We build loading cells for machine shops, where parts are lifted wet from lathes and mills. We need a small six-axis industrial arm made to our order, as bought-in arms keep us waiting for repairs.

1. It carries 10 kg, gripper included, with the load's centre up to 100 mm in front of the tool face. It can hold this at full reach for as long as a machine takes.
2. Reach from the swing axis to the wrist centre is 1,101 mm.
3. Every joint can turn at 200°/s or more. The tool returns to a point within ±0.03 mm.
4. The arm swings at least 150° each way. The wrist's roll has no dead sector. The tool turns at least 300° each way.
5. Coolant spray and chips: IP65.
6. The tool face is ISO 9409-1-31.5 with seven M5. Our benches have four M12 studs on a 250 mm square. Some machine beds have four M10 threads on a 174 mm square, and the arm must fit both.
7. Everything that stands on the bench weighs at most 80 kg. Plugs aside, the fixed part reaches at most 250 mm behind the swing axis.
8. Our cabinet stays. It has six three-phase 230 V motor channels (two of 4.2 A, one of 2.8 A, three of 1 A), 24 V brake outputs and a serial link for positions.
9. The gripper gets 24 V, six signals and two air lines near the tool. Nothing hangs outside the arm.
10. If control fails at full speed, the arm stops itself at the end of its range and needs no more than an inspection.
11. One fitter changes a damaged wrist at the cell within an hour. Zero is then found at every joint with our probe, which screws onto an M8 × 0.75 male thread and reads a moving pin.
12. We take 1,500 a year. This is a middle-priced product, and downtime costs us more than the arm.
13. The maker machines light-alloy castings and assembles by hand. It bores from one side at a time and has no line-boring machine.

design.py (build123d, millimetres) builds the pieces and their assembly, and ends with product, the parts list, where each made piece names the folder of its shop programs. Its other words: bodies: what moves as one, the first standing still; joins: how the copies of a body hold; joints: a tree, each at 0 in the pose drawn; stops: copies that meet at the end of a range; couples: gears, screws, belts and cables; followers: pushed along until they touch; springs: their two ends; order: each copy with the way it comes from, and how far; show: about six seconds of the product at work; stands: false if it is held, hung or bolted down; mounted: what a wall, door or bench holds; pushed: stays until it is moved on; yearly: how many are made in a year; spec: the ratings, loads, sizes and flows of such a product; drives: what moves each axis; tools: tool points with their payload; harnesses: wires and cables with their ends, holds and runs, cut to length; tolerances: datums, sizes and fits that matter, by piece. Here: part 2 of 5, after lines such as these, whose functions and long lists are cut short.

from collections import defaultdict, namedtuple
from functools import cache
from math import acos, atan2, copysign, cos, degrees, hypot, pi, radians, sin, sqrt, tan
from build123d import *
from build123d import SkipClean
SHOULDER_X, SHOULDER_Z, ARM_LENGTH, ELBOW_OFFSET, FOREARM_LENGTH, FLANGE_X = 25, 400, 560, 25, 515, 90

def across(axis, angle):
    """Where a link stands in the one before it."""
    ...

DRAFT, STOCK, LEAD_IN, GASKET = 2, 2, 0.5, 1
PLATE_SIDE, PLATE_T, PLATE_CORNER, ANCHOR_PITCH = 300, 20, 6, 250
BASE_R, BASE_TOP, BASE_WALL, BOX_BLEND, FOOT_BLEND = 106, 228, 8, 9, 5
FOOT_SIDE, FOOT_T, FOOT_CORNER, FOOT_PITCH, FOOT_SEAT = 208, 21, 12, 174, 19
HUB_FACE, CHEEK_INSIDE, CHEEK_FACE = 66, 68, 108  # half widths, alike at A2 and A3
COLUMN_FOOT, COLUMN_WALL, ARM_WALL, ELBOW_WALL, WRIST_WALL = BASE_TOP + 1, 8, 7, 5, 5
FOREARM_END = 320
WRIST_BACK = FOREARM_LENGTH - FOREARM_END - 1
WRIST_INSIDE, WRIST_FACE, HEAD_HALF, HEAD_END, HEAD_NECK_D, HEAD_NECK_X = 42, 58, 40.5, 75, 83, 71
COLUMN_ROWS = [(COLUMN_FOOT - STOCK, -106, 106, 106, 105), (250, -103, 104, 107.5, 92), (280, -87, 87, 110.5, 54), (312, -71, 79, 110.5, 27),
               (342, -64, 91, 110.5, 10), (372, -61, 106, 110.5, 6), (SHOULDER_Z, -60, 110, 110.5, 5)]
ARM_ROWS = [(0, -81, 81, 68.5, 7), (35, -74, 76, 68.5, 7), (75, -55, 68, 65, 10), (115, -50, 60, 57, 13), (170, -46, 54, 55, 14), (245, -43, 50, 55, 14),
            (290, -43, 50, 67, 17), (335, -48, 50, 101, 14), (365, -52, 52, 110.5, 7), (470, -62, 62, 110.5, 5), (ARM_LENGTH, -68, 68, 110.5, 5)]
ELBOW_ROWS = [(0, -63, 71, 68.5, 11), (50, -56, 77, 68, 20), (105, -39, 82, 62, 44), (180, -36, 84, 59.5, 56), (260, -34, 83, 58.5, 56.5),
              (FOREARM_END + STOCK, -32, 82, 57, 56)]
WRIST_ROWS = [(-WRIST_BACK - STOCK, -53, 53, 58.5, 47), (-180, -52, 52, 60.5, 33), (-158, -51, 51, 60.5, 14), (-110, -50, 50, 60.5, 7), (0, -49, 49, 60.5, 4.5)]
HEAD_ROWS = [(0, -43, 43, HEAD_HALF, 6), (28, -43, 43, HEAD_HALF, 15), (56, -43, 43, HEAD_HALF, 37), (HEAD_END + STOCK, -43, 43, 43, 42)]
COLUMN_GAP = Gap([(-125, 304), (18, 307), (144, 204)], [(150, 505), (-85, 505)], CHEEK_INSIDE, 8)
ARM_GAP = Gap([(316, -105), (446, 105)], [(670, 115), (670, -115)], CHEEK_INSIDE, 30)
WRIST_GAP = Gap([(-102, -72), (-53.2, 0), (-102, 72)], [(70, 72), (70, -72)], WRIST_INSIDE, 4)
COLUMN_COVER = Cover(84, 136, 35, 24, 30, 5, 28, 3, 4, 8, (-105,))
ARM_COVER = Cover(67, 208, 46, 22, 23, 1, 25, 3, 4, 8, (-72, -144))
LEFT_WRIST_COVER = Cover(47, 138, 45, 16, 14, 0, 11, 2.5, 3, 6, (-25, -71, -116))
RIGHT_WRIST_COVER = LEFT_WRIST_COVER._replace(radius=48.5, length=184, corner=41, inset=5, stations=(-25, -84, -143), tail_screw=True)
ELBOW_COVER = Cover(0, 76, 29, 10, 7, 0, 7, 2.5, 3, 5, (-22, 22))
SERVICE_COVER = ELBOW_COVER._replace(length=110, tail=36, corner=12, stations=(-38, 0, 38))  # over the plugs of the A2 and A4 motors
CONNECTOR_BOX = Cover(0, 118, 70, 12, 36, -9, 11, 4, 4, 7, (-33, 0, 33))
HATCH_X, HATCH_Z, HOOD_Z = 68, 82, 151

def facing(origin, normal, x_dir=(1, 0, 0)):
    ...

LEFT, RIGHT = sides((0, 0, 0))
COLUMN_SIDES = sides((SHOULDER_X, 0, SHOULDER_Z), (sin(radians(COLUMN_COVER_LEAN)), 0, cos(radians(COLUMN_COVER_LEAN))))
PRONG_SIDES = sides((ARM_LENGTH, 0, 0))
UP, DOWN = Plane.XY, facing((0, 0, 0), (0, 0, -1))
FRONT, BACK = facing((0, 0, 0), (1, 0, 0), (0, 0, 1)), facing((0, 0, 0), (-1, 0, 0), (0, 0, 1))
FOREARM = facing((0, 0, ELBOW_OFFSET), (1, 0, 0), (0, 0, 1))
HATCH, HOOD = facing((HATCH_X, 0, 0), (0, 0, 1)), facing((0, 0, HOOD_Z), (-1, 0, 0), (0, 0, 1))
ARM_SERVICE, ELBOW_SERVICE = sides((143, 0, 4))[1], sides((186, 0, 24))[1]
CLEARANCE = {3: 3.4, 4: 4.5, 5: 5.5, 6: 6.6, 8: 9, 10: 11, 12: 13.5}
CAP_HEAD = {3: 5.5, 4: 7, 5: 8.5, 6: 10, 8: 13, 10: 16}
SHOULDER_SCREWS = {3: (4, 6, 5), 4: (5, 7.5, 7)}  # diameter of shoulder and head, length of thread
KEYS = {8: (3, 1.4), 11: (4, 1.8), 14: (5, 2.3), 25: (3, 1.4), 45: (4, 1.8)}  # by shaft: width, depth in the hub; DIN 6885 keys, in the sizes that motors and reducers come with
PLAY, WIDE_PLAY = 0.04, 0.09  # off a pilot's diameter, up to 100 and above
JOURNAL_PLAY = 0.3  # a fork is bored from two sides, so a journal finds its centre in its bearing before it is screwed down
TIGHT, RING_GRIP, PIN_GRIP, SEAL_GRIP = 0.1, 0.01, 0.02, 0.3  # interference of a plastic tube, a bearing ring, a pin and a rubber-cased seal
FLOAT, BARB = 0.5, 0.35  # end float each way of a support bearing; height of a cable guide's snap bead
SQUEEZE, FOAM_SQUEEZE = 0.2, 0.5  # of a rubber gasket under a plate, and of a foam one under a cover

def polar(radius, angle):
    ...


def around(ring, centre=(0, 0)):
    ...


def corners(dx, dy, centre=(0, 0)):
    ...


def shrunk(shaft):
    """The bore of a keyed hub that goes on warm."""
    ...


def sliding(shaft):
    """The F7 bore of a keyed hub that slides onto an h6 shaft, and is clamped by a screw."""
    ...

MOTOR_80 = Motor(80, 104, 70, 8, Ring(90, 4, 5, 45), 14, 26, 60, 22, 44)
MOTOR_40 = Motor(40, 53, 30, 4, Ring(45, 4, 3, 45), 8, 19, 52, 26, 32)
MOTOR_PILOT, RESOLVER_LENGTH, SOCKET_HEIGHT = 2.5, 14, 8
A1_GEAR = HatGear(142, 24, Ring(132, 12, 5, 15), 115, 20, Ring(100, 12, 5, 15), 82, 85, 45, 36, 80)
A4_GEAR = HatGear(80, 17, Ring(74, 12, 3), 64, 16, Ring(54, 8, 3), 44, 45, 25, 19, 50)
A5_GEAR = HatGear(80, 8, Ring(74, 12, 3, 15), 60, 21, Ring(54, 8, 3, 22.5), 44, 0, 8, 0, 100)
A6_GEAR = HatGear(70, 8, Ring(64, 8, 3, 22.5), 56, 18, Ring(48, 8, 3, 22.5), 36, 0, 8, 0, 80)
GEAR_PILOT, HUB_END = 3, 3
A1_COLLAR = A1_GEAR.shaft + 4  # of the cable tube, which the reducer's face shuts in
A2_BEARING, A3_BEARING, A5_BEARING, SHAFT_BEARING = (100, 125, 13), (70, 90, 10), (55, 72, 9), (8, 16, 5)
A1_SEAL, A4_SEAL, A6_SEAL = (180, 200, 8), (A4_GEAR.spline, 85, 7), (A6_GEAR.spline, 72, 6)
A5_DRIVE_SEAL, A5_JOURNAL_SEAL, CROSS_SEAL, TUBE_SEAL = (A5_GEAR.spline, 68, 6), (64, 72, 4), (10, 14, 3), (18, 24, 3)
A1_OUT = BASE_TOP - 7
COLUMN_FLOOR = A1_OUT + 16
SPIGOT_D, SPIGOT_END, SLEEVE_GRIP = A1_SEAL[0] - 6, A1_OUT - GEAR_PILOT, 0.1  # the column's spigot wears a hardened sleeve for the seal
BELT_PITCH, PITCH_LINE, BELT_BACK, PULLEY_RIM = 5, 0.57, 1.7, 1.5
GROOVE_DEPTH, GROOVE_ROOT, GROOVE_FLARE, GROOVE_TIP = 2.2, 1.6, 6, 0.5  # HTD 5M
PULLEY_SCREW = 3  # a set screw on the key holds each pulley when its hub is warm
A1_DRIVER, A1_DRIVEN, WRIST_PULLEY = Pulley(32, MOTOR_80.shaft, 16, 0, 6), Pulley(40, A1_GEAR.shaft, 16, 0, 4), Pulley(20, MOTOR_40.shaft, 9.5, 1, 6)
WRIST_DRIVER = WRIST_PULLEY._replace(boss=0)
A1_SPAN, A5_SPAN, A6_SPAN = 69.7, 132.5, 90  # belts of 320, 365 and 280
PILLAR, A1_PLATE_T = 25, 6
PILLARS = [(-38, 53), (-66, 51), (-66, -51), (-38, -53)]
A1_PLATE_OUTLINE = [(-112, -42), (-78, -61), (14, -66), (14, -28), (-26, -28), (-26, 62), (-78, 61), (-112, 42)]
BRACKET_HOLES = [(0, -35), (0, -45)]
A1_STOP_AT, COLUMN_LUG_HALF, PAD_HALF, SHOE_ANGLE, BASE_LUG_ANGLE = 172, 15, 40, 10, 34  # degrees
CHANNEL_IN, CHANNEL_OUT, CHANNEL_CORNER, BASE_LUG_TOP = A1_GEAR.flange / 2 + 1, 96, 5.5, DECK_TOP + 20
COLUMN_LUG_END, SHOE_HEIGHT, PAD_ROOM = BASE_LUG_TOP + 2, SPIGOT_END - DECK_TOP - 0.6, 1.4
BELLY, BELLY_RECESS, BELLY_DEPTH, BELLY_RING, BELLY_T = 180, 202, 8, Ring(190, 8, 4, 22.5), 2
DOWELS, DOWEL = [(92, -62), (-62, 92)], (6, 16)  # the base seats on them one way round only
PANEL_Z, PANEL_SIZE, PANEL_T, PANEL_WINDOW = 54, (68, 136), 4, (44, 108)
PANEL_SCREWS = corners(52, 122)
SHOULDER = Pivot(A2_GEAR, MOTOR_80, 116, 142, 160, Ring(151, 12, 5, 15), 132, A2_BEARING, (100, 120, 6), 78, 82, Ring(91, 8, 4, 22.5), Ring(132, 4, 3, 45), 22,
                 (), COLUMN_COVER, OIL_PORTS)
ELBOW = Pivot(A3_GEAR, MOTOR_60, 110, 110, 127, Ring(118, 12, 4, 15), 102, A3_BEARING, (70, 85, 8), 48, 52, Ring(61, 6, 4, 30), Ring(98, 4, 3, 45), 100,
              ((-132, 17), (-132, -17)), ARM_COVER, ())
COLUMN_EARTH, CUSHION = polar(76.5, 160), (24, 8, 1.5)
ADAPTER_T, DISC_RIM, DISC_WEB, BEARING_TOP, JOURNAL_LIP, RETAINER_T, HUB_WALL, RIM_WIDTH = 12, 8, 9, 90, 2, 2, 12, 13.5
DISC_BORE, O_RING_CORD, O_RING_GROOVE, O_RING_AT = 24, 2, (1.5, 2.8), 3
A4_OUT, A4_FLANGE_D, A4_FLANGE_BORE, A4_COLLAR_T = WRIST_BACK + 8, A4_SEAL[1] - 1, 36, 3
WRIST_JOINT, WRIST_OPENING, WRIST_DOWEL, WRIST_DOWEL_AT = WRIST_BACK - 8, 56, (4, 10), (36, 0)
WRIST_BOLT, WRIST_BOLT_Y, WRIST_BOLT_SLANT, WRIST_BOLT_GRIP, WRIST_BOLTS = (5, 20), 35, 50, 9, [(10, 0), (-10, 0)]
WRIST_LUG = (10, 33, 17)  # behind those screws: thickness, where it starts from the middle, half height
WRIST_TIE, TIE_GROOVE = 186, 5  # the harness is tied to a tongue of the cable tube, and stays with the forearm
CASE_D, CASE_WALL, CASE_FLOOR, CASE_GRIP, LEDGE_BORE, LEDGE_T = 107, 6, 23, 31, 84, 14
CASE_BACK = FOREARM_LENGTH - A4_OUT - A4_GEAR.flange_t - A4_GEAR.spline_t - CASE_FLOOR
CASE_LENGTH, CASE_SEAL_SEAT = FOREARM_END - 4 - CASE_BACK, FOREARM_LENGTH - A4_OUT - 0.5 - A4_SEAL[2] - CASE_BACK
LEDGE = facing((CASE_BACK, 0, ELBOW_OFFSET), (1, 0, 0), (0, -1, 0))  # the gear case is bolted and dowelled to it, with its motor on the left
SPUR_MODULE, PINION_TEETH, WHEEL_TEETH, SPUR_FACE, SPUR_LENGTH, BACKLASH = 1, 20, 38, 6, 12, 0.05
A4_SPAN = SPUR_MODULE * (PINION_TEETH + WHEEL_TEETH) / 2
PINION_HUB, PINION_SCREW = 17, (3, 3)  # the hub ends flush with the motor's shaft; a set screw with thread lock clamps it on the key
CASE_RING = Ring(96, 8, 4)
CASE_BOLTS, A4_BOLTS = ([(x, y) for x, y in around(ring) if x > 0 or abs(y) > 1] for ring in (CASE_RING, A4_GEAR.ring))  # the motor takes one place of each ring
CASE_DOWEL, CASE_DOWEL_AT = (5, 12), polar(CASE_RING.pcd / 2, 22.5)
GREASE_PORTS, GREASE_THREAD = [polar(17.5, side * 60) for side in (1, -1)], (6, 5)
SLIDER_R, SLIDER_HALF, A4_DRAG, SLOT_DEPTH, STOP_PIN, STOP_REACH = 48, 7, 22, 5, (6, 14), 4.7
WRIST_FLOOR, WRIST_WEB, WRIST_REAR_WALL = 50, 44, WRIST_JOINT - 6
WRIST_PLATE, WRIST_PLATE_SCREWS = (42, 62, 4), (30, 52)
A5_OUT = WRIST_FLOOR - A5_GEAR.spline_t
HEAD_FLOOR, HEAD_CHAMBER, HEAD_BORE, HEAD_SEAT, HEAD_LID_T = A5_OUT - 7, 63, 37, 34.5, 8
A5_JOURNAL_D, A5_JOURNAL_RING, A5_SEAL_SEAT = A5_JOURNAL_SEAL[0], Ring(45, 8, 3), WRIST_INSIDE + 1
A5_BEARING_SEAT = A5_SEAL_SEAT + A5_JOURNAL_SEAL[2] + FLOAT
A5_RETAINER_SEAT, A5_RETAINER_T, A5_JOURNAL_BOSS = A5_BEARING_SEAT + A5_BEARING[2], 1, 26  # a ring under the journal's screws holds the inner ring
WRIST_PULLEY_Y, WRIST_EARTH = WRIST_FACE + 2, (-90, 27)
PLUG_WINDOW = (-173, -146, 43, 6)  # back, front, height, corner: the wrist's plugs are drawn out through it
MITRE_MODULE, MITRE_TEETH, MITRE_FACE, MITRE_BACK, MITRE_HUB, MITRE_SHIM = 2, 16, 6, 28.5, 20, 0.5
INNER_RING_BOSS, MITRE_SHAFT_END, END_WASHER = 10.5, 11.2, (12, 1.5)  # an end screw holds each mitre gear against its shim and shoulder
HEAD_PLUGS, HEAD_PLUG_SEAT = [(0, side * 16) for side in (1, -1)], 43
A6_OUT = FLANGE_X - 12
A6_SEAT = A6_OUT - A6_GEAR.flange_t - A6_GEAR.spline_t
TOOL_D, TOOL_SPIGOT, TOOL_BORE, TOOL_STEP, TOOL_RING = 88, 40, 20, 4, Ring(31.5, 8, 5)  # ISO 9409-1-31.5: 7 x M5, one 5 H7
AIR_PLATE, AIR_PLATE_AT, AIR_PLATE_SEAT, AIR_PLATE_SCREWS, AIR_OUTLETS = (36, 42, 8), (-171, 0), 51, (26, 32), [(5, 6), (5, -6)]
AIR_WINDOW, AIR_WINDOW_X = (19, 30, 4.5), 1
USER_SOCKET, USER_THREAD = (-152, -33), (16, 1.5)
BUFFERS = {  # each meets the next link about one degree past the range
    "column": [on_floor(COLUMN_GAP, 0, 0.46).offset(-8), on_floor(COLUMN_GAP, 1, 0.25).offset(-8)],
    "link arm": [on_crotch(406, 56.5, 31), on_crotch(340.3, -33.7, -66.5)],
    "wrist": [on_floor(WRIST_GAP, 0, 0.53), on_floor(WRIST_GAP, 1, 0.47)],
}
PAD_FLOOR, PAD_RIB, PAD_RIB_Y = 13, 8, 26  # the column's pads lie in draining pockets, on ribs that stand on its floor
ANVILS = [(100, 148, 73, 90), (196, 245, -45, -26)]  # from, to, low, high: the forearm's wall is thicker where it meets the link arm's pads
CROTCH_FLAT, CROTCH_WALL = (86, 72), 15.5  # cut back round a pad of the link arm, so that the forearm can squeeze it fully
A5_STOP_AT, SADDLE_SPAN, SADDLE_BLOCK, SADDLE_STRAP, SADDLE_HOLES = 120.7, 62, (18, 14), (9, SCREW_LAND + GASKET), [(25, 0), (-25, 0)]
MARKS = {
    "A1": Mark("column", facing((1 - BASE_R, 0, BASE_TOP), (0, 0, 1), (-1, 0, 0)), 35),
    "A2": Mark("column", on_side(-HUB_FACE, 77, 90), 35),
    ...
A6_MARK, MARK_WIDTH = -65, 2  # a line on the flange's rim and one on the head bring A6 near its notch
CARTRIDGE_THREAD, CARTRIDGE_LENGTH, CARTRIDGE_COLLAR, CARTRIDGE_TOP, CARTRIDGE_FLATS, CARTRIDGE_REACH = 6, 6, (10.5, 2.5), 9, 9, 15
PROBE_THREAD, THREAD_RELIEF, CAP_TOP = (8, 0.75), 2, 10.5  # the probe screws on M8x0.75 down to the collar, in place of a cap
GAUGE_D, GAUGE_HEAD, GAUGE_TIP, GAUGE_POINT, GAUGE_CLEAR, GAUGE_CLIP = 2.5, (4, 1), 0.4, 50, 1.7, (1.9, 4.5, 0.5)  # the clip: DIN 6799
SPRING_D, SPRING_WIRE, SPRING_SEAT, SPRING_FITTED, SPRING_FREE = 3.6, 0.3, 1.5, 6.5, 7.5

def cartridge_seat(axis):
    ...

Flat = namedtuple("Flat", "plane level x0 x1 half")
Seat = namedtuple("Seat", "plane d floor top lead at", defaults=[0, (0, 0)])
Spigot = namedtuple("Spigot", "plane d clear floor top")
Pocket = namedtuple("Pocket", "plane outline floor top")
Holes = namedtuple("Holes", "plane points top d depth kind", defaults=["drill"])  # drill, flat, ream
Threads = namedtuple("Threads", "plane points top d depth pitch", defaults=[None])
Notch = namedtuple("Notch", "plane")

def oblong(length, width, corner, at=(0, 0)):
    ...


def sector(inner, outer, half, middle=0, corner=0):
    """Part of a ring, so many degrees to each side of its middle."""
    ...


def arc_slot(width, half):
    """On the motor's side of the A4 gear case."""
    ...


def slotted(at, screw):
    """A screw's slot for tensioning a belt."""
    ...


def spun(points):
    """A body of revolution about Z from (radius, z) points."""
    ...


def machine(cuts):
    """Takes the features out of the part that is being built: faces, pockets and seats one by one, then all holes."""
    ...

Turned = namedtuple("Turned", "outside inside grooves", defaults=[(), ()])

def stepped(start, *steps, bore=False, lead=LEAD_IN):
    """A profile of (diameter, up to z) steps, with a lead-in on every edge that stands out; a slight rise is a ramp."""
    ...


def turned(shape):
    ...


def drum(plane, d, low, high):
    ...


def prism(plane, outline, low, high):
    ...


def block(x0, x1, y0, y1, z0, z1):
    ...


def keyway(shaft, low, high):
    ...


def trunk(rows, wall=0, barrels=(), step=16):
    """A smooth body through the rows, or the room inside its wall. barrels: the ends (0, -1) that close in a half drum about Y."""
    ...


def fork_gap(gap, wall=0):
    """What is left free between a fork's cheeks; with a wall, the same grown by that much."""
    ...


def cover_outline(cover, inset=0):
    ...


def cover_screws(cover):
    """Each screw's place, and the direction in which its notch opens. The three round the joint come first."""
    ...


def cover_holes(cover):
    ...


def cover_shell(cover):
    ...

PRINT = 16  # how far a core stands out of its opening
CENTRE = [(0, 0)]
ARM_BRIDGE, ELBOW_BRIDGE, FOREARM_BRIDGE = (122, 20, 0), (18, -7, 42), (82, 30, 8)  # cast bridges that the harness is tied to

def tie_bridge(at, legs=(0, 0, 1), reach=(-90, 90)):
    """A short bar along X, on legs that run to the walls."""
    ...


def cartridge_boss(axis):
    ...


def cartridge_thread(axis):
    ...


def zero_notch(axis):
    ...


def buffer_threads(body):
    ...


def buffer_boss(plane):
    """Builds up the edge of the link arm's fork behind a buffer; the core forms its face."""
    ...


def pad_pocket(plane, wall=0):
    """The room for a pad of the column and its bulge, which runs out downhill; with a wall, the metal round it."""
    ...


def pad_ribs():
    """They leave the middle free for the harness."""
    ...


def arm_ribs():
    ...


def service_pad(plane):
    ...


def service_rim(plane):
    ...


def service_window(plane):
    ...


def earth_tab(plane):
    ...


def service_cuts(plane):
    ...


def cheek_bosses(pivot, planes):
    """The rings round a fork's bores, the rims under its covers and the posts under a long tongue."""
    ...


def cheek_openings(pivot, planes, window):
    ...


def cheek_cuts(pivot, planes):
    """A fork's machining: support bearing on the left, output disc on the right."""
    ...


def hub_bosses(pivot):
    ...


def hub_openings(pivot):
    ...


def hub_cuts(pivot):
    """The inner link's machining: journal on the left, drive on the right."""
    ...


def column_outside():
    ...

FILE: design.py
@cache
def column_core():
    with BuildPart() as core:
        add(FRONT.location * trunk(COLUMN_ROWS, COLUMN_WALL))
        add(drum(UP, 240, A1_OUT, COLUMN_FLOOR), mode=Mode.SUBTRACT)
        add(fork_gap(COLUMN_GAP, COLUMN_WALL), mode=Mode.SUBTRACT)
        for boss in [*cheek_bosses(SHOULDER, COLUMN_SIDES), *(pad_pocket(plane, PAD_FLOOR) for plane in BUFFERS["column"]), *pad_ribs()]:
            add(boss, mode=Mode.SUBTRACT)
        add(cheek_openings(SHOULDER, COLUMN_SIDES, oblong(32, 36, 12, (-104, 0))))
        add([fork_gap(COLUMN_GAP), *map(pad_pocket, BUFFERS["column"])])
        add([drum(UP, 31, A1_OUT - 5, COLUMN_FLOOR + 2), drum(UP, A1_GEAR.flange - 2 * STOCK, A1_OUT - 5 - PRINT, A1_OUT - STOCK)])
    return core.part


def column_cuts():
    return {
        "lug end": Flat(DOWN, -COLUMN_LUG_END, 45, 115, 30),
        "sleeve seat": Spigot(DOWN, SPIGOT_D, 2 * BASE_R + 38, -COLUMN_FOOT, -SPIGOT_END),
        "reducer pilot": Seat(DOWN, A1_GEAR.flange, -A1_OUT, -SPIGOT_END, LEAD_IN),
        "tube seat": Seat(DOWN, A1_COLLAR, -A1_OUT - 9, -A1_OUT, LEAD_IN),
        "tube bore": Seat(DOWN, 35, -COLUMN_FLOOR - 1, -A1_OUT - 9),
        "reducer threads": Threads(DOWN, around(A1_GEAR.ring), -A1_OUT, 5, 18),
        **cheek_cuts(SHOULDER, COLUMN_SIDES),
        "earth thread": Threads(COLUMN_SIDES[0], [COLUMN_EARTH], BEARING_TOP, 4, 9),
        **buffer_threads("column"), **cartridge_thread("A1"), **cartridge_thread("A2"),
    }


def make_column():
    with BuildPart() as column:
        add(column_outside())
        add(column_core(), mode=Mode.SUBTRACT)
        machine(column_cuts())
    return column.part


@cache
def link_arm_outside():
    with BuildPart() as body:
        add(trunk(ARM_ROWS, barrels=[0, -1], step=12))
        add([*map(buffer_boss, BUFFERS["link arm"]), cartridge_boss("A3"), service_pad(ARM_SERVICE)])
    return body.part


@cache
def link_arm_core():
    with BuildPart() as core:
        add(trunk(ARM_ROWS, ARM_WALL, barrels=[0]))
        add(fork_gap(ARM_GAP, ARM_WALL), mode=Mode.SUBTRACT)
        for boss in [*cheek_bosses(ELBOW, PRONG_SIDES), *hub_bosses(SHOULDER), *tie_bridge(ARM_BRIDGE), service_rim(ARM_SERVICE), *arm_ribs()]:
            add(boss, mode=Mode.SUBTRACT)
        for plane in BUFFERS["link arm"]:
            add(prism(plane, oblong(*(side + 2 * ARM_WALL for side in CROTCH_FLAT), 8), -CROTCH_WALL, PRINT), mode=Mode.SUBTRACT)
        add([*cheek_openings(ELBOW, PRONG_SIDES, oblong(116, 60, 14, (-132, 0))), *hub_openings(SHOULDER), service_window(ARM_SERVICE)])
        add(earth_tab(ARM_SERVICE), mode=Mode.SUBTRACT)
        add([fork_gap(ARM_GAP), *(prism(plane, oblong(*CROTCH_FLAT, 4), 0, 2 * PRINT) for plane in BUFFERS["link arm"])])
    return core.part


def link_arm_cuts():
    return {**hub_cuts(SHOULDER), **zero_notch("A2"), **service_cuts(ARM_SERVICE), **cheek_cuts(ELBOW, PRONG_SIDES), **buffer_threads("link arm"), **cartridge_thread("A3")}


def make_link_arm():
    with BuildPart() as arm:
        add(link_arm_outside())
        add(link_arm_core(), mode=Mode.SUBTRACT)
        machine(link_arm_cuts())
    return arm.part


@cache
def elbow_outside():
    with BuildPart() as body:
        add(trunk(ELBOW_ROWS, barrels=[0]))
        add(prism(HATCH, cover_outline(ELBOW_COVER, -1), HATCH_Z - 16, HATCH_Z + STOCK))
        add(service_pad(ELBOW_SERVICE))
    return body.part


@cache
def elbow_core():
    with BuildPart() as core:
        add(trunk(ELBOW_ROWS, ELBOW_WALL, barrels=[0]))
        for boss in [*hub_bosses(ELBOW), drum(FOREARM, 130, CASE_BACK - LEDGE_T, FOREARM_END + 5), *tie_bridge(ELBOW_BRIDGE, reach=(-3.5, 40)), *tie_bridge(FOREARM_BRIDGE),
                     prism(HATCH, cover_outline(ELBOW_COVER), HATCH_Z - 11, HATCH_Z + 5), service_rim(ELBOW_SERVICE),
                     *(block(start, end, -HUB_FACE, HUB_FACE, low, high) for start, end, low, high in ANVILS)]:
            add(boss, mode=Mode.SUBTRACT)
        add([*hub_openings(ELBOW), drum(FOREARM, CASE_D - 2 * STOCK, CASE_BACK + STOCK, FOREARM_END + PRINT),
             prism(HATCH, oblong(60, 34, 6), HATCH_Z - 16, HATCH_Z + PRINT), service_window(ELBOW_SERVICE)])
        with BuildSketch(LEDGE.offset(STOCK + 1)):
            Circle(LEDGE_BORE / 2)
            with Locations((-A4_SPAN, 0)):  # the way for the motor and its sockets
                RectangleRounded(MOTOR_40.frame + 3, MOTOR_40.frame + 3, 7)
                RectangleRounded(18, MOTOR_40.frame + 2 * SOCKET_HEIGHT + 2.5, 2)
        extrude(amount=-LEDGE_T - STOCK - 2)
        add(earth_tab(ELBOW_SERVICE), mode=Mode.SUBTRACT)
    return core.part


def elbow_cuts():
    return {
        **hub_cuts(ELBOW), **zero_notch("A3"), **service_cuts(ELBOW_SERVICE),
        "front face": Flat(FOREARM, FOREARM_END, -60, 60, 60),
        "gear case seat": Seat(FOREARM, CASE_D, CASE_BACK, FOREARM_END, 2 * LEAD_IN),
        **zero_notch("A4"),
        "gear case threads": Threads(LEDGE, CASE_BOLTS, 0, CASE_RING.screw, 10.5),
        "dowel hole": Holes(LEDGE, [CASE_DOWEL_AT], 0, CASE_DOWEL[0] + 0.03, CASE_DOWEL[1] / 2 + 1),
        "hatch face": Flat(HATCH, HATCH_Z, -42, 42, 33),
        "hatch threads": Threads(HATCH, cover_holes(ELBOW_COVER), HATCH_Z, 3, 7),
    }


def make_elbow_housing():
    with BuildPart() as housing:
        add(elbow_outside())
        add(elbow_core(), mode=Mode.SUBTRACT)
        machine(elbow_cuts())
    return housing.part


@cache
def wrist_outside():
    with BuildPart() as body:
        add(trunk(WRIST_ROWS, barrels=[-1], step=6))
        add([cartridge_boss("A4"), cartridge_boss("A5")])
    return body.part


def wrist_bolt_plane(side):
    """Square to one side's slanted screws, where they cross the joint."""
    along, out = polar(1, WRIST_BOLT_SLANT)
    return facing((-WRIST_JOINT, side * WRIST_BOLT_Y, 0), (along, side * out, 0), (0, 0, 1))


WRIST_BOLT_PLANES = {"left": wrist_bolt_plane(1), "right": wrist_bolt_plane(-1)}
# Each side's motor bay: its plane, the motor's place, and where the window ends behind it.
MOTOR_BAYS = {"left": (LEFT, -A6_SPAN, -127), "right": (RIGHT, -A5_SPAN, -155)}
BAY_FRONT = -67


def bay(back, front, width, corner):
    return oblong(front - back, width, corner, ((back + front) / 2, 0))


@cache
def wrist_core():
    out = WRIST_FACE + PRINT
    with BuildPart() as core:
        add(trunk(WRIST_ROWS, WRIST_WALL))
        add(prism(UP, bay(-WRIST_REAR_WALL, -40, 2 * WRIST_WEB, 5), -60, 60), mode=Mode.INTERSECT)
        add(fork_gap(WRIST_GAP._replace(half=WRIST_FACE), WRIST_WALL), mode=Mode.SUBTRACT)
        thickness, start, half = WRIST_LUG
        add([prism(plane, bay(-WRIST_BACK, thickness - WRIST_JOINT, 2 * half, 3), start, WRIST_FACE) for plane in (LEFT, RIGHT)], mode=Mode.SUBTRACT)
        for plane, _, back in MOTOR_BAYS.values():
            add([prism(plane, bay(back + STOCK, BAY_FRONT - 8, 39, 4), WRIST_WEB - 6, WRIST_FACE), prism(plane, bay(back, -46, 61, 5), WRIST_FLOOR + STOCK, out)])
        add(fork_gap(WRIST_GAP))
        add([drum(LEFT, A5_JOURNAL_D - 3, WRIST_INSIDE - 2, out), drum(RIGHT, A5_GEAR.spline - 3, WRIST_INSIDE - 2, out)])
    return core.part


def wrist_cuts():
    cuts, well = {}, 26
    for (side, (plane, x, back)), cover in zip(MOTOR_BAYS.items(), (LEFT_WRIST_COVER, RIGHT_WRIST_COVER)):
        cuts |= {
            f"{side} cover face": Flat(plane, WRIST_FACE, -WRIST_BACK - 6, 54, 54),
            f"{side} motor plate seat": Pocket(plane, bay(back - STOCK, -44, 65, 4.5), WRIST_FLOOR, WRIST_FACE),
            f"{side} motor window": Pocket(plane, bay(back, BAY_FRONT, 43, 3.5), WRIST_WEB - 1, WRIST_FLOOR),
            f"{side} socket notches": Pocket(plane, oblong(18, 60, 3.5, (x, 0)), WRIST_WEB - 0.5, WRIST_FLOOR),
            f"{side} motor plate threads": Threads(plane, corners(*WRIST_PLATE_SCREWS, (x, 0)), WRIST_FLOOR, 3, 7),
            f"{side} cover threads": Threads(plane, cover_holes(cover), WRIST_FACE, 3, 7),
            f"{side} screw wells": Holes(WRIST_BOLT_PLANES[side], WRIST_BOLTS, WRIST_BOLT_GRIP + well, CAP_HEAD[WRIST_BOLT[0]] + 0.5, well, "flat"),
            f"{side} screw holes": Holes(WRIST_BOLT_PLANES[side], WRIST_BOLTS, WRIST_BOLT_GRIP, CLEARANCE[WRIST_BOLT[0]], WRIST_BOLT_GRIP + 4),
        }
    return cuts | {
        "bearing and seal seat": Seat(LEFT, A5_BEARING[1], A5_SEAL_SEAT, WRIST_FACE, LEAD_IN),
        "journal passage": Seat(LEFT, A5_JOURNAL_D + 1, WRIST_INSIDE - 1, A5_SEAL_SEAT),
        "air plate seat": Pocket(LEFT, oblong(AIR_PLATE[0] + 0.4, AIR_PLATE[1] + 0.4, 4.5, AIR_PLATE_AT), AIR_PLATE_SEAT, WRIST_FACE),
        "air window": Pocket(LEFT, oblong(*AIR_WINDOW, (AIR_PLATE_AT[0] + AIR_WINDOW_X, 0)), WRIST_WEB - 1, AIR_PLATE_SEAT),
        "air plate threads": Threads(LEFT, corners(*AIR_PLATE_SCREWS, AIR_PLATE_AT), AIR_PLATE_SEAT, 3, 9),
        "socket thread": Threads(LEFT, [USER_SOCKET], WRIST_FACE, USER_THREAD[0], 17, USER_THREAD[1]),
        "reducer seat": Seat(RIGHT, A5_GEAR.flange, WRIST_FLOOR, WRIST_FACE, LEAD_IN),
        "drive seal seat": Seat(RIGHT, A5_DRIVE_SEAL[1], A5_SEAL_SEAT, WRIST_FLOOR, 0.3),
        "reducer passage": Seat(RIGHT, A5_GEAR.spline + 1, WRIST_INSIDE - 1, A5_SEAL_SEAT),
        "plug window": Pocket(RIGHT, bay(*PLUG_WINDOW), WRIST_WEB - 1, WRIST_FACE),
        "A5 reducer threads": Threads(RIGHT, around(A5_GEAR.ring), WRIST_FLOOR, 3, 9),
        "earth thread": Threads(RIGHT, [WRIST_EARTH], WRIST_FLOOR, 4, 8),
        "rear face": Flat(BACK, WRIST_BACK, -60, 72, 62),
        "flange seat": Seat(BACK, A4_FLANGE_D, WRIST_JOINT, WRIST_BACK, 2 * LEAD_IN),
        "opening": Seat(BACK, WRIST_OPENING, WRIST_REAR_WALL - 1, WRIST_JOINT),
        "dowel hole": Holes(BACK, [WRIST_DOWEL_AT], WRIST_JOINT, WRIST_DOWEL[0] + 0.03, 7, "ream"),
        "stop pin hole": Holes(BACK, [(0, -SLIDER_R)], WRIST_BACK, STOP_PIN[0] - PIN_GRIP, STOP_PIN[1] - STOP_REACH, "ream"),
        **buffer_threads("wrist"), **cartridge_thread("A4"), **cartridge_thread("A5"),
    }


def make_wrist_body():
    with BuildPart() as wrist:
        add(wrist_outside())
        add(wrist_core(), mode=Mode.SUBTRACT)
        with SkipClean():
            machine(wrist_cuts())
    return wrist.part


def rim_boss():
    """Holds the A6 cartridge over the tool flange's rim, on the right, where it clears the wrist when A5 is fully bent."""
    with BuildPart() as boss:
        with BuildSketch(RIGHT.offset(30)), Locations((74.4, 0)):
            RectangleRounded(20.8, 16, 6)
        extrude(amount=34, taper=DRAFT)
        split(bisect_by=cartridge_seat("A6"), keep=Keep.BOTTOM)
    return boss.part


@cache
def head_outside():
    r = A5_GEAR.spline / 2 - STOCK
    with BuildPart() as body:
        add(trunk(HEAD_ROWS, barrels=[0]))
        add(rim_boss())
        add(RIGHT.location * spun([(0, A5_OUT + STOCK), (r - 1, A5_OUT + STOCK), (r, HEAD_HALF + 1), (0, HEAD_HALF + 1)]), mode=Mode.SUBTRACT)
    return body.part


@cache
def head_core():
    with BuildPart() as core:
        add(drum(LEFT, HEAD_CHAMBER, 1 - HEAD_FLOOR, HEAD_SEAT - HEAD_LID_T))
        add(drum(LEFT, HEAD_BORE - 2 * STOCK, 0, HEAD_HALF + PRINT))
        add(drum(FRONT, 40, 0, HEAD_END))
        add(drum(FRONT, A6_GEAR.flange - 2 * STOCK, A6_SEAT + STOCK, HEAD_END + PRINT))
    return core.part


def zero_line(plane, d, top, length):
    return Holes(plane, [polar(d / 2 + MARK_WIDTH / 4, A6_MARK)], top, MARK_WIDTH, length, "flat")


def head_cuts():
    return {
        "journal recess": Seat(LEFT, A5_JOURNAL_D + 0.5, HEAD_SEAT, HEAD_HALF),
        "journal pilot": Seat(LEFT, HEAD_BORE, HEAD_SEAT - HEAD_LID_T - 1, HEAD_SEAT, LEAD_IN),
        "driver holes and spot faces": Holes(LEFT, around(A5_GEAR.spline_ring), HEAD_SEAT, 6, HEAD_SEAT + HEAD_FLOOR, "flat"),
        "journal threads": Threads(LEFT, around(A5_JOURNAL_RING), HEAD_SEAT, 3, HEAD_LID_T + 1),
        **zero_notch("A5"),
        "A5 output pilot": Seat(RIGHT, A5_GEAR.spline, A5_OUT, HEAD_HALF, LEAD_IN),
        "A5 output holes": Holes(RIGHT, around(A5_GEAR.spline_ring), A5_OUT, CLEARANCE[3], 8),
        "front face": Flat(FRONT, HEAD_END, -46, 46, 46.5),
        "neck": Spigot(FRONT, HEAD_NECK_D, 92, HEAD_NECK_X, HEAD_END),
        "zero line": zero_line(FRONT, HEAD_NECK_D, HEAD_END, 3.5),
        **cartridge_thread("A6"),
        "seal seat": Seat(FRONT, A6_SEAL[1], HEAD_END - A6_SEAL[2], HEAD_END, LEAD_IN),
        "A6 reducer seat": Seat(FRONT, A6_GEAR.flange, A6_SEAT, HEAD_END - A6_SEAL[2], 0.3),
        "A6 reducer threads": Threads(FRONT, around(A6_GEAR.ring), A6_SEAT, 3, 9),
        "oil plug threads": Threads(BACK, HEAD_PLUGS, HEAD_PLUG_SEAT + 1, 8, 15, 1),
    }


def make_swing_head():
    with BuildPart() as head:
        add(head_outside())
        add(head_core(), mode=Mode.SUBTRACT)
        machine(head_cuts())
    return head.part

# ================================================================ covers and gaskets
def make_column_cover():
    return cover_shell(COLUMN_COVER)


def make_arm_cover():
    return cover_shell(ARM_COVER)


def make_left_wrist_cover():
    return cover_shell(LEFT_WRIST_COVER)


def make_right_wrist_cover():
    return cover_shell(RIGHT_WRIST_COVER)


def make_elbow_cover():
    return cover_shell(ELBOW_COVER)


def make_service_cover():
    return cover_shell(SERVICE_COVER)


def make_connector_box():
    return cover_shell(CONNECTOR_BOX)


def cover_gasket(cover):
    """Closed-cell foam, which the shoulders of the screws squeeze by a third: some 40 N a screw."""
    shoulder = SHOULDER_SCREWS[cover.screw][0]
    with BuildSketch() as window:
        add(cover_outline(cover, 4))
        with Locations(*[Pos(x, y) * Rot(0, 0, angle) * Pos(4, 0) for x, y, angle in cover_screws(cover)]):
            SlotCenterToCenter(8, shoulder + 6.2, mode=Mode.SUBTRACT)
    with BuildPart() as gasket:
        with BuildSketch():
            add(cover_outline(cover))
            add(window.sketch, mode=Mode.SUBTRACT)
            with Locations(*cover_holes(cover)):
                Circle(shoulder / 2 - 0.1, mode=Mode.SUBTRACT)
        extrude(amount=GASKET + FOAM_SQUEEZE)
    return gasket.part


def make_column_gasket():
    return cover_gasket(COLUMN_COVER)


def make_arm_gasket():
    return cover_gasket(ARM_COVER)


def make_left_wrist_gasket():
    return cover_gasket(LEFT_WRIST_COVER)


def make_right_wrist_gasket():
    return cover_gasket(RIGHT_WRIST_COVER)


def make_elbow_gasket():
    return cover_gasket(ELBOW_COVER)


def make_service_gasket():
    return cover_gasket(SERVICE_COVER)


def make_box_gasket():
    return cover_gasket(CONNECTOR_BOX)


def make_panel_gasket():
    with BuildPart() as gasket:
        with BuildSketch():
            RectangleRounded(*PANEL_SIZE, 6)
            RectangleRounded(*PANEL_WINDOW, 5, mode=Mode.SUBTRACT)
            with Locations(*PANEL_SCREWS):
                Circle(CLEARANCE[4] / 2, mode=Mode.SUBTRACT)
        extrude(amount=GASKET + SQUEEZE)
    return gasket.part


def make_air_gasket():
    with BuildPart() as gasket:
        with BuildSketch():
            RectangleRounded(*AIR_PLATE[:2], 5)
            with Locations((AIR_WINDOW_X, 0)):
                RectangleRounded(*AIR_WINDOW, mode=Mode.SUBTRACT)
            with Locations(*corners(*AIR_PLATE_SCREWS)):
                Circle(CLEARANCE[3] / 2, mode=Mode.SUBTRACT)
        extrude(amount=GASKET + SQUEEZE)
    return gasket.part


def belly_disc(thickness, opening=0):
    with BuildPart() as disc:
        with BuildSketch():
            Circle(BELLY_RECESS / 2 - 0.5)
            if opening:
                Circle(opening / 2, mode=Mode.SUBTRACT)
            with Locations(*around(BELLY_RING)):
                Circle(CLEARANCE[4] / 2, mode=Mode.SUBTRACT)
        extrude(amount=thickness)
    return disc.part


def make_bottom_gasket():
    return belly_disc(GASKET + SQUEEZE, BELLY - 1)


def make_bottom_plate():
    return belly_disc(BELLY_T)


# ================================================================ turned and milled pieces but for the flange and the plate
def o_ring_groove(bore):
    depth, width = O_RING_GROOVE
    return [(bore - 2 * depth, O_RING_AT, O_RING_AT + width)]


def adapter_profile(pivot):
    gear = pivot.gear
    return Turned(stepped(0, (gear.flange - WIDE_PLAY, ADAPTER_T)), stepped(0, (pivot.motor.pilot, ADAPTER_T - GEAR_PILOT), (gear.pilot, ADAPTER_T), bore=True),
                  o_ring_groove(gear.flange))


def adapter_cuts(pivot):
    return {"reducer holes": Holes(UP, around(pivot.gear.ring), ADAPTER_T, CLEARANCE[pivot.gear.ring.screw], ADAPTER_T + 0.5),
            "motor threads": Threads(UP, around(pivot.motor.ring), ADAPTER_T - GEAR_PILOT, pivot.motor.ring.screw, ADAPTER_T - 1)}


def disc_profile(pivot):
    """Levels count from the link's middle."""
    rim, hat = CHEEK_FACE - DISC_RIM, pivot.out + DISC_WEB
    return Turned(stepped(rim - 4, (pivot.bore - WIDE_PLAY, rim), (pivot.disc, CHEEK_FACE), (pivot.hat, hat)),
                  stepped(rim - 4, (pivot.gear.body + 3, pivot.out - 2), (pivot.gear.output, pivot.out), (DISC_BORE, hat), bore=True))


def disc_cuts(pivot):
    output = pivot.gear.output_ring
    plugs = {"oil plug threads": Threads(UP, pivot.oil_plugs, pivot.out + DISC_WEB, 8, DISC_WEB + 4.5, 1)} if pivot.oil_plugs else {}
    return {**plugs,
            "output holes": Holes(UP, around(output), pivot.out + DISC_WEB, CLEARANCE[output.screw], DISC_WEB + 0.5),
            "rim holes": Holes(UP, around(pivot.disc_ring), CHEEK_FACE, CLEARANCE[pivot.disc_ring.screw], DISC_RIM + 0.5),
            "cover threads": Threads(UP, cover_holes(pivot.cover)[:3], CHEEK_FACE, 4, DISC_RIM + 1.5)}


def journal_profile(pivot):
    """The seal's track is smaller than the m5 seat, so that the bearing passes over it."""
    seat, lip, end = pivot.bearing[0], BEARING_TOP - FLOAT, BEARING_TOP + JOURNAL_LIP
    return Turned(stepped(HUB_FACE - 3, (pivot.journal_pilot - JOURNAL_PLAY, HUB_FACE), (seat - 0.2, lip - pivot.bearing[2]), (seat + 2 * RING_GRIP, lip), (seat + 5, end)),
                  stepped(HUB_FACE - 3, (pivot.journal_bore, end), bore=True, lead=0.3))


def journal_cuts(pivot):
    end = BEARING_TOP + JOURNAL_LIP
    return {"screw holes": Holes(UP, around(pivot.journal_ring), end, CLEARANCE[4], end - HUB_FACE + 0.5)}


def guide_profile(pivot):
    """A plastic liner that snaps in behind the journal; its rim keeps the harness off the screw heads."""
    start, seat, r = HUB_FACE - 5.5, BEARING_TOP + JOURNAL_LIP, pivot.journal_bore / 2 - 2
    return Turned(stepped(start, (pivot.journal_bore + 2 * BARB, seat), (pivot.journal_bore + 5, seat + 5)),
                  [(r + 0.8, start), (r, start + 2), (r, seat + 1), (r + 0.8, seat + 3.5), (r + 2.5, seat + 5)], [(pivot.journal_bore - 0.1, start + 2.3, seat)])


def pulley_radius(pulley):
    return pulley.teeth * BELT_PITCH / (2 * pi) - PITCH_LINE


def pulley_profile(pulley):
    d = round(2 * pulley_radius(pulley), 2)
    boss = [(INNER_RING_BOSS, 0)] if pulley.boss else []
    return Turned(stepped(-pulley.boss, *boss, (d + 4, PULLEY_RIM), (d, pulley.width), lead=0.3), stepped(-pulley.boss, (shrunk(pulley.bore), pulley.width), bore=True, lead=0.3))


def groove_flank(pulley):
    """One side of the belt groove on +X: its root, the ends of the straight flank, and the end of the rounded tip."""
    tip = pulley_radius(pulley)
    root = Vector(tip - GROOVE_DEPTH + GROOVE_ROOT, 0)
    along, aside = Vector(polar(1, GROOVE_FLARE)), Vector(polar(1, GROOVE_FLARE + 90))
    foot, reach = root + aside * (GROOVE_ROOT + GROOVE_TIP), tip - 0.95 * GROOVE_TIP
    centre = foot + along * (sqrt(reach ** 2 - foot.dot(aside) ** 2) - foot.dot(along))
    return root - (GROOVE_ROOT, 0), root + aside * GROOVE_ROOT, centre - aside * GROOVE_TIP, centre + centre.normalized() * GROOVE_TIP


def spur_profile(teeth, bore, hub):
    return Turned(stepped(0, (SPUR_MODULE * (teeth + 2), SPUR_FACE), (hub, SPUR_LENGTH), lead=0.3), stepped(0, (bore, SPUR_LENGTH), bore=True, lead=0.3))


PINION = (PINION_TEETH, MOTOR_40.shaft, sliding(MOTOR_40.shaft), PINION_HUB)  # teeth, shaft, bore, hub
WHEEL = (WHEEL_TEETH, A4_GEAR.shaft, shrunk(A4_GEAR.shaft), 34)
A1_TUBE = Turned(stepped(-85, (34, 0.3), (A1_COLLAR + TIGHT, 9), (34, 18)), stepped(-85, (30, 18), bore=True, lead=0.8))
TUBE_TIE = A4_OUT - GEAR_PILOT - WRIST_TIE
TUBE_START, TUBE_END = -58, TUBE_TIE + TIE_GROOVE / 2 + 1.5  # it starts inside the gear case, clear of the motor
A4_TUBE = Turned(stepped(TUBE_START, (TUBE_SEAL[0], 0), (A4_GEAR.boss + TIGHT, A4_COLLAR_T), (23, TUBE_END), lead=0.3),
                 [(8.4, TUBE_START), (8, TUBE_START + 2), (8, TUBE_END - 2), (9.4, TUBE_END)],
                 [(21, TUBE_TIE - TIE_GROOVE / 2, TUBE_TIE + TIE_GROOVE / 2)])  # both mouths flare
A4_FLANGE_T = A4_OUT - WRIST_JOINT  # its levels count back from the face that the wrist bears on
A4_FLANGE_FACE = BACK.offset(WRIST_JOINT)
A4_FLANGE = Turned(stepped(0, (A4_FLANGE_D - PLAY, A4_FLANGE_T)), stepped(0, (A4_FLANGE_BORE, A4_FLANGE_T - GEAR_PILOT - A4_COLLAR_T), (A4_GEAR.boss, A4_FLANGE_T), bore=True),
                   o_ring_groove(A4_FLANGE_D))
A1_SLEEVE = Turned(stepped(SPIGOT_END, (A1_SEAL[0], COLUMN_FOOT), lead=0.8), stepped(SPIGOT_END, (SPIGOT_D - SLEEVE_GRIP, COLUMN_FOOT), bore=True))
GEAR_CASE = Turned(stepped(0, (CASE_D - WIDE_PLAY, CASE_LENGTH)),
                   stepped(0, (TUBE_SEAL[0] + 1, CASE_WALL - TUBE_SEAL[2]), (TUBE_SEAL[1], CASE_WALL), (A4_GEAR.cup, CASE_FLOOR), (A4_GEAR.flange, CASE_SEAL_SEAT), (A4_SEAL[1], CASE_LENGTH),
                           bore=True), o_ring_groove(CASE_D))
A5_JOURNAL_START, A5_JOURNAL_END = MITRE_BACK + MITRE_SHIM, WRIST_PULLEY_Y - WRIST_PULLEY.boss
CROSS_SHOULDERS = (A5_JOURNAL_START + SHAFT_BEARING[2], A5_JOURNAL_END - SHAFT_BEARING[2])
CROSS_SEAL_SEAT = CROSS_SHOULDERS[0] + 1.5 + CROSS_SEAL[2]
CROSS_FLOAT = 0.3  # the bearing at the gear locates the cross shaft; the outer ring at the pulley slides in its seat
A5_JOURNAL = Turned(stepped(A5_JOURNAL_START, (HEAD_BORE - PLAY, HEAD_SEAT), (A5_JOURNAL_D, A5_BEARING_SEAT - 1), (A5_BEARING[0] + 4, A5_BEARING_SEAT),
                            (A5_BEARING[0] + 2 * RING_GRIP, A5_RETAINER_SEAT), (A5_JOURNAL_BOSS, A5_JOURNAL_END)),
                    stepped(A5_JOURNAL_START, (SHAFT_BEARING[1] - RING_GRIP, CROSS_SHOULDERS[0]), (CROSS_SEAL[1], CROSS_SEAL_SEAT), (12, CROSS_SHOULDERS[1] - 1),
                            (CROSS_SEAL[1], CROSS_SHOULDERS[1] - CROSS_FLOAT), (SHAFT_BEARING[1], A5_JOURNAL_END), bore=True, lead=0.3))
CROSS_SHAFT_ENDS, CROSS_KEYS, KEY_LENGTH = (MITRE_SHAFT_END, WRIST_PULLEY_Y + WRIST_PULLEY.width), (20, WRIST_PULLEY_Y + 0.5), 8
CROSS_SHAFT = Turned(stepped(CROSS_SHAFT_ENDS[0], (SHAFT_BEARING[0], CROSS_SHOULDERS[0]), (CROSS_SEAL[0], CROSS_SHOULDERS[1]), (SHAFT_BEARING[0], CROSS_SHAFT_ENDS[1]), lead=0.3))
END_THREAD = (3, 7)
TOOL_FLANGE = Turned(stepped(A6_OUT - 2, (TOOL_D, FLANGE_X - TOOL_STEP), (TOOL_SPIGOT, FLANGE_X)), stepped(A6_OUT - 2, (A6_GEAR.spline, A6_OUT), (TOOL_BORE, FLANGE_X), bore=True))
CARTRIDGE = Turned(stepped(-CARTRIDGE_LENGTH, (CARTRIDGE_THREAD, 0), CARTRIDGE_COLLAR, (PROBE_THREAD[0], CARTRIDGE_TOP)),
                   grooves=[(4.6, -THREAD_RELIEF, 0), (6.9, CARTRIDGE_COLLAR[1], CARTRIDGE_COLLAR[1] + THREAD_RELIEF)])
GAUGE_END, GAUGE_NECK, CLIP_SEAT = GAUGE_CLEAR - CARTRIDGE_REACH, SPRING_SEAT + SPRING_FITTED, -CARTRIDGE_LENGTH - GAUGE_CLIP[2]
GAUGE_PIN = Turned([(GAUGE_TIP / 2, GAUGE_END), ((GAUGE_D - PLAY) / 2, round(GAUGE_END + (GAUGE_D - GAUGE_TIP) / 2 / tan(radians(GAUGE_POINT / 2)), 1)),
                    ((GAUGE_D - PLAY) / 2, GAUGE_NECK), (GAUGE_HEAD[0] / 2, GAUGE_NECK), (GAUGE_HEAD[0] / 2, GAUGE_NECK + GAUGE_HEAD[1])],
                   grooves=[(GAUGE_CLIP[0], CLIP_SEAT, 0.05 - CARTRIDGE_LENGTH)])


def cartridge_cuts():
    top = CARTRIDGE_TOP
    return {"spring pocket": Holes(UP, CENTRE, top, GAUGE_HEAD[0] + 0.2, top - SPRING_SEAT, "flat"),
            "pin bore": Holes(UP, CENTRE, SPRING_SEAT, GAUGE_D, SPRING_SEAT + CARTRIDGE_LENGTH + 0.5, "ream"),
            "first flat": Flat(UP, -0.3, CARTRIDGE_FLATS / 2, CARTRIDGE_FLATS / 2 + 6, 4), "second flat": Flat(UP, -0.3, -CARTRIDGE_FLATS / 2 - 6, -CARTRIDGE_FLATS / 2, 4)}


def mirrored(points):
    """The same places, as a plane that looks the other way has them."""
    return [(x, -y) for x, y in points]


def gear_case_cuts():
    motor = (-A4_SPAN, 0)
    return {
        "motor pilot": Seat(DOWN, MOTOR_40.pilot, -3, 0, LEAD_IN, motor),
        "pinion pocket": Seat(DOWN, 24, -CASE_FLOOR + 3, -3, 0, motor),
        "bolt holes": Holes(DOWN, CASE_BOLTS, 0, CLEARANCE[CASE_RING.screw], CASE_GRIP + 0.5),
        "dowel hole": Holes(DOWN, mirrored([CASE_DOWEL_AT]), 0, CASE_DOWEL[0] - PIN_GRIP, CASE_DOWEL[1] / 2, "ream"),
        "motor threads": Threads(DOWN, around(MOTOR_40.ring, motor), 0, 3, 5.5),
        "grease ports": Threads(DOWN, GREASE_PORTS, 0, GREASE_THREAD[0], CASE_WALL + 2),
        "bolt head pockets": Holes(UP, CASE_BOLTS, CASE_LENGTH, 7.5, CASE_LENGTH - CASE_GRIP, "flat"),
        "slider slot": Pocket(UP, arc_slot(STOP_PIN[0], SLIDER_HALF + A4_DRAG), CASE_LENGTH - SLOT_DEPTH, CASE_LENGTH),
        "reducer threads": Threads(UP, A4_BOLTS, CASE_FLOOR, 3, 9),
    }


def a4_flange_cuts():
    ring, seat = around(A4_GEAR.spline_ring), WRIST_BACK - WRIST_JOINT
    cuts = {"screw head pockets": Holes(DOWN, ring, 0, 6, seat, "flat"),
            "reducer holes": Holes(DOWN, ring, -seat, CLEARANCE[3], A4_FLANGE_T - seat + 0.5),
            "dowel hole": Holes(DOWN, [WRIST_DOWEL_AT], 0, WRIST_DOWEL[0] - PIN_GRIP, WRIST_DOWEL[1] / 2, "ream")}
    for side, plane in WRIST_BOLT_PLANES.items():
        plane = Plane(A4_FLANGE_FACE.location.inverse() * plane.location)
        cuts |= {f"{side} spot faces": Holes(plane, WRIST_BOLTS, 4, CLEARANCE[WRIST_BOLT[0]], 6.5, "flat"), f"{side} threads": Threads(plane, WRIST_BOLTS, -2.5, WRIST_BOLT[0], 10)}
    return cuts


def a4_tube_cuts():
    """Half of the front end goes, and leaves the tongue."""
    return {"tongue": Flat(UP, TUBE_TIE - TIE_GROOVE / 2 - 1, 0, 16, 13)}


def wrist_journal_cuts():
    return {"screw holes": Holes(UP, around(A5_JOURNAL_RING), A5_RETAINER_SEAT, CLEARANCE[3], A5_RETAINER_SEAT - HEAD_SEAT + 0.5)}


def tool_flange_cuts():
    shoulder, (pin, *tapped) = FLANGE_X - TOOL_STEP, around(TOOL_RING)
    return {"screw head pockets": Holes(UP, around(A6_GEAR.spline_ring), shoulder, 6, 3.5, "flat"),
            "reducer holes": Holes(UP, around(A6_GEAR.spline_ring), shoulder - 3.5, CLEARANCE[3], 5),
            "tool threads": Threads(UP, tapped, FLANGE_X, TOOL_RING.screw, 13.8),
            "pin hole": Holes(UP, [pin], FLANGE_X, 5, 6, "ream"),
            "zero line": zero_line(UP, TOOL_D, shoulder, 6.5),
            "A6 zero notch": Notch(Plane(FRONT.location.inverse() * MARKS["A6"].notch.location))}


def turned_and_drilled(profile, cuts):
    with BuildPart() as piece:
        add(turned(profile))
        machine(cuts)
    return piece.part


def make_a2_motor_adapter():
    return turned_and_drilled(adapter_profile(SHOULDER), adapter_cuts(SHOULDER))


def make_a3_motor_adapter():
    return turned_and_drilled(adapter_profile(ELBOW), adapter_cuts(ELBOW))


def make_a2_output_disc():
    return turned_and_drilled(disc_profile(SHOULDER), disc_cuts(SHOULDER))


def make_a3_output_disc():
    return turned_and_drilled(disc_profile(ELBOW), disc_cuts(ELBOW))


def make_a2_journal():
    return turned_and_drilled(journal_profile(SHOULDER), journal_cuts(SHOULDER))


def make_a3_journal():
    return turned_and_drilled(journal_profile(ELBOW), journal_cuts(ELBOW))


def make_a5_journal():
    return turned_and_drilled(A5_JOURNAL, wrist_journal_cuts())


def make_a4_gear_case():
    return turned_and_drilled(GEAR_CASE, gear_case_cuts())


def make_tool_flange():
    return turned_and_drilled(TOOL_FLANGE, tool_flange_cuts())


def make_a2_cable_guide():
    return turned(guide_profile(SHOULDER))


def make_a3_cable_guide():
    return turned(guide_profile(ELBOW))


def make_a1_cable_tube():
    return turned(A1_TUBE)


def make_a4_cable_tube():
    return turned_and_drilled(A4_TUBE, a4_tube_cuts())


def make_a4_output_flange():
    return turned_and_drilled(A4_FLANGE, a4_flange_cuts())


def make_a1_seal_sleeve():
    return turned(A1_SLEEVE)


def make_zero_cartridge():
    return turned_and_drilled(CARTRIDGE, cartridge_cuts())


def make_gauge_pin():
    return turned(GAUGE_PIN)


def make_gauge_spring():
    return stack(0, (SPRING_D, SPRING_FITTED), bore=SPRING_D - 2 * SPRING_WIRE)


def key_seat(shaft, low, high):
    width, depth = KEYS[shaft]
    with BuildSketch() as outline, Locations(((low + high) / 2, 0)):
        SlotOverall(high - low, width)
    return Pocket(FRONT, outline.sketch.face(), shaft / 2 + depth - 0.2 - width, shaft / 2)


def cross_shaft_cuts():
    return {f"key seat for the {hub}": key_seat(SHAFT_BEARING[0], start, start + KEY_LENGTH) for hub, start in zip(("gear", "pulley"), CROSS_KEYS)}


def end_thread():
    return Threads(DOWN, CENTRE, -MITRE_SHAFT_END, *END_THREAD)


def make_cross_shaft():
    return turned_and_drilled(CROSS_SHAFT, cross_shaft_cuts() | {"end thread": end_thread()})


def pulley_thread(pulley):
    """From the belt groove over the keyway into the bore."""
    tip = pulley_radius(pulley)
    return Threads(FRONT, [((PULLEY_RIM + pulley.width) / 2, 0)], tip, PULLEY_SCREW, round(tip - pulley.bore / 2 + 2))


def toothed_pulley(pulley):
    """HTD 5M grooves, open at the side away from the rim. The two pulleys of a belt have their rims on opposite sides."""
    root, foot, crest, tip = groove_flank(pulley)
    with BuildSketch() as groove:
        with BuildLine():
            RadiusArc(root, foot, GROOVE_ROOT)
            Line(foot, crest)
            RadiusArc(crest, tip, -GROOVE_TIP)
            Polyline(tip, tip + (1, 0), (tip.X + 1, 0))
            mirror(about=Plane.XZ)
        make_face()
    with BuildPart() as wheel:
        add(turned(pulley_profile(pulley)))
        with BuildSketch(Plane.XY.offset(PULLEY_RIM)), PolarLocations(0, pulley.teeth):
            add(groove.sketch)
        extrude(amount=pulley.width, dir=(0, 0, 1), mode=Mode.SUBTRACT)
        add(keyway(pulley.bore, -pulley.boss, pulley.width), mode=Mode.SUBTRACT)
        machine({"set screw thread": pulley_thread(pulley)})
    return wheel.part


def make_a1_motor_pulley():
    return toothed_pulley(A1_DRIVER)


def make_a1_reducer_pulley():
    return toothed_pulley(A1_DRIVEN)


def make_wrist_pulley():
    return toothed_pulley(WRIST_PULLEY)


def make_wrist_motor_pulley():
    return toothed_pulley(WRIST_DRIVER)


def gap_flank(module, teeth, radii):
    """Points on one involute flank of the tooth gap that lies on +X."""
    base = module * teeth / 2 * cos(radians(20))
    involute = lambda angle: tan(angle) - angle
    half = lambda r: pi / (2 * teeth) + BACKLASH / (module * teeth) - involute(radians(20)) + involute(acos(min(base / r, 1)))
    return [polar(r, degrees(half(r))) for r in radii]


def tooth_gap(flank_points):
    other = [(x, -y) for x, y in flank_points]
    with BuildSketch() as gap:
        with BuildLine():
            Spline(*flank_points)
            Line(flank_points[-1], other[-1])
            Spline(*other)
            Line(other[0], flank_points[0])
        make_face()
    return gap.sketch.face()


def spur_gear(teeth, shaft, bore, hub):
    pitch = SPUR_MODULE * teeth / 2
    gap = tooth_gap(gap_flank(SPUR_MODULE, teeth, [pitch + SPUR_MODULE * h for h in (-1.25, -0.8, -0.4, 0, 0.5, 1.1)]))
    with BuildPart() as gear:
        add(turned(spur_profile(teeth, bore, hub)))
        with BuildSketch(), PolarLocations(0, teeth, 180 / teeth):
            add(gap)
        extrude(amount=SPUR_FACE, dir=(0, 0, 1), mode=Mode.SUBTRACT)
        add(keyway(shaft, 0, SPUR_LENGTH), mode=Mode.SUBTRACT)
    return gear.part


def pinion_thread():
    """Through the middle of the hub, over the keyway."""
    return Threads(FRONT, [((SPUR_FACE + SPUR_LENGTH) / 2, 0)], PINION_HUB / 2, PINION_SCREW[0], (PINION_HUB - MOTOR_40.shaft) / 2 + 2)


def make_a4_pinion():
    with BuildPart() as pinion:
        add(spur_gear(*PINION))
        machine({"set screw thread": pinion_thread()})
    return pinion.part


def make_a4_gear_wheel():
    return spur_gear(*WHEEL)


def bench_plate_cuts():
    return {"anchor holes": Holes(UP, corners(ANCHOR_PITCH, ANCHOR_PITCH), 0, CLEARANCE[12], PLATE_T + 0.5),
            "robot threads": Threads(UP, corners(FOOT_PITCH, FOOT_PITCH), 0, 10, PLATE_T + 3),
            "pin holes": Holes(UP, DOWELS, 0, DOWEL[0] - PIN_GRIP, 9)}


def make_bench_plate():
    with BuildPart() as plate:
        with BuildSketch():
            RectangleRounded(PLATE_SIDE, PLATE_SIDE, PLATE_CORNER)
        extrude(amount=-PLATE_T)
        machine(bench_plate_cuts())
    return plate.part


def make_a1_stop_pad():
    return prism(UP, sector(CHANNEL_IN, CHANNEL_OUT - PAD_ROOM, PAD_HALF), 0, SHOE_HEIGHT - PAD_ROOM)


def make_a1_stop_shoe():
    with BuildPart() as shoe:
        with BuildSketch() as outline:
            add(sector(CHANNEL_IN - 0.7, CHANNEL_OUT - 0.05, SHOE_ANGLE / 2))
            fillet(outline.vertices().group_by(Axis.X)[-1], CHANNEL_CORNER + 0.3)
        extrude(amount=SHOE_HEIGHT)
    return shoe.part


def make_a4_stop_slider():
    return prism(UP, arc_slot(STOP_PIN[0] - WIDE_PLAY, SLIDER_HALF), 0, SLOT_DEPTH + STOP_REACH)


def make_a5_buffer():
    (width, length), (strap, thickness) = SADDLE_BLOCK, SADDLE_STRAP
    head = BUFFERS["wrist"][0].location.inverse() * across("A5", A5_STOP_AT) * trunk(HEAD_ROWS)
    with BuildPart() as saddle:
        with BuildSketch(), Locations(*[(side * (SADDLE_SPAN - width - 2) / 2, -(strap + length) / 2 + 0.5) for side in (1, -1)]):
            RectangleRounded(width, length, 2)
        extrude(amount=20, taper=DRAFT)
        add(head, mode=Mode.SUBTRACT)
        with BuildSketch(), Locations((0, -1)):
            RectangleRounded(SADDLE_SPAN, strap + 2, 2)
        extrude(amount=thickness, taper=DRAFT)
        with Locations(*SADDLE_HOLES):
            Hole(SHOULDER_SCREWS[3][0] / 2 + 0.15)
    return saddle.part


def a1_plate_outline():
    with BuildSketch() as outline:
        Polygon(*A1_PLATE_OUTLINE, align=None)
        fillet(outline.vertices(), 6)
    return outline.sketch.face()


def motor_plate_cuts(motor, at, thickness, slots, screw):
    return {"motor pilot": Seat(UP, motor.pilot, -0.5, thickness, LEAD_IN, at),
            **{f"slot {k + 1}": Pocket(UP, slotted(spot, screw), -0.5, thickness) for k, spot in enumerate(slots)},
            "motor threads": Threads(UP, around(motor.ring, at), thickness, motor.ring.screw, thickness + 2)}


def a1_plate_cuts():
    return {**motor_plate_cuts(MOTOR_80, (-A1_SPAN, 0), A1_PLATE_T, PILLARS, 5),
            "bracket threads": Threads(UP, BRACKET_HOLES, A1_PLATE_T, 4, A1_PLATE_T + 2)}


def make_a1_motor_plate():
    with BuildPart() as plate:
        extrude(a1_plate_outline(), A1_PLATE_T, (0, 0, 1))
        machine(a1_plate_cuts())
    return plate.part


def wrist_plate_cuts():
    return motor_plate_cuts(MOTOR_40, (0, 0), WRIST_PLATE[2], corners(*WRIST_PLATE_SCREWS), 3)


def make_wrist_motor_plate():
    with BuildPart() as plate:
        with BuildSketch():
            RectangleRounded(*WRIST_PLATE[:2], 4)
        extrude(amount=WRIST_PLATE[2])
        machine(wrist_plate_cuts())
    return plate.part


def air_plate_cuts():
    top, screws = AIR_PLATE[2], corners(*AIR_PLATE_SCREWS)
    return {"screw head pockets": Holes(UP, screws, top, 6, 3.5, "flat"), "screw holes": Holes(UP, screws, top - 3.5, CLEARANCE[3], 5),
            "air ports": Threads(UP, AIR_OUTLETS, top, 5, top + 2)}
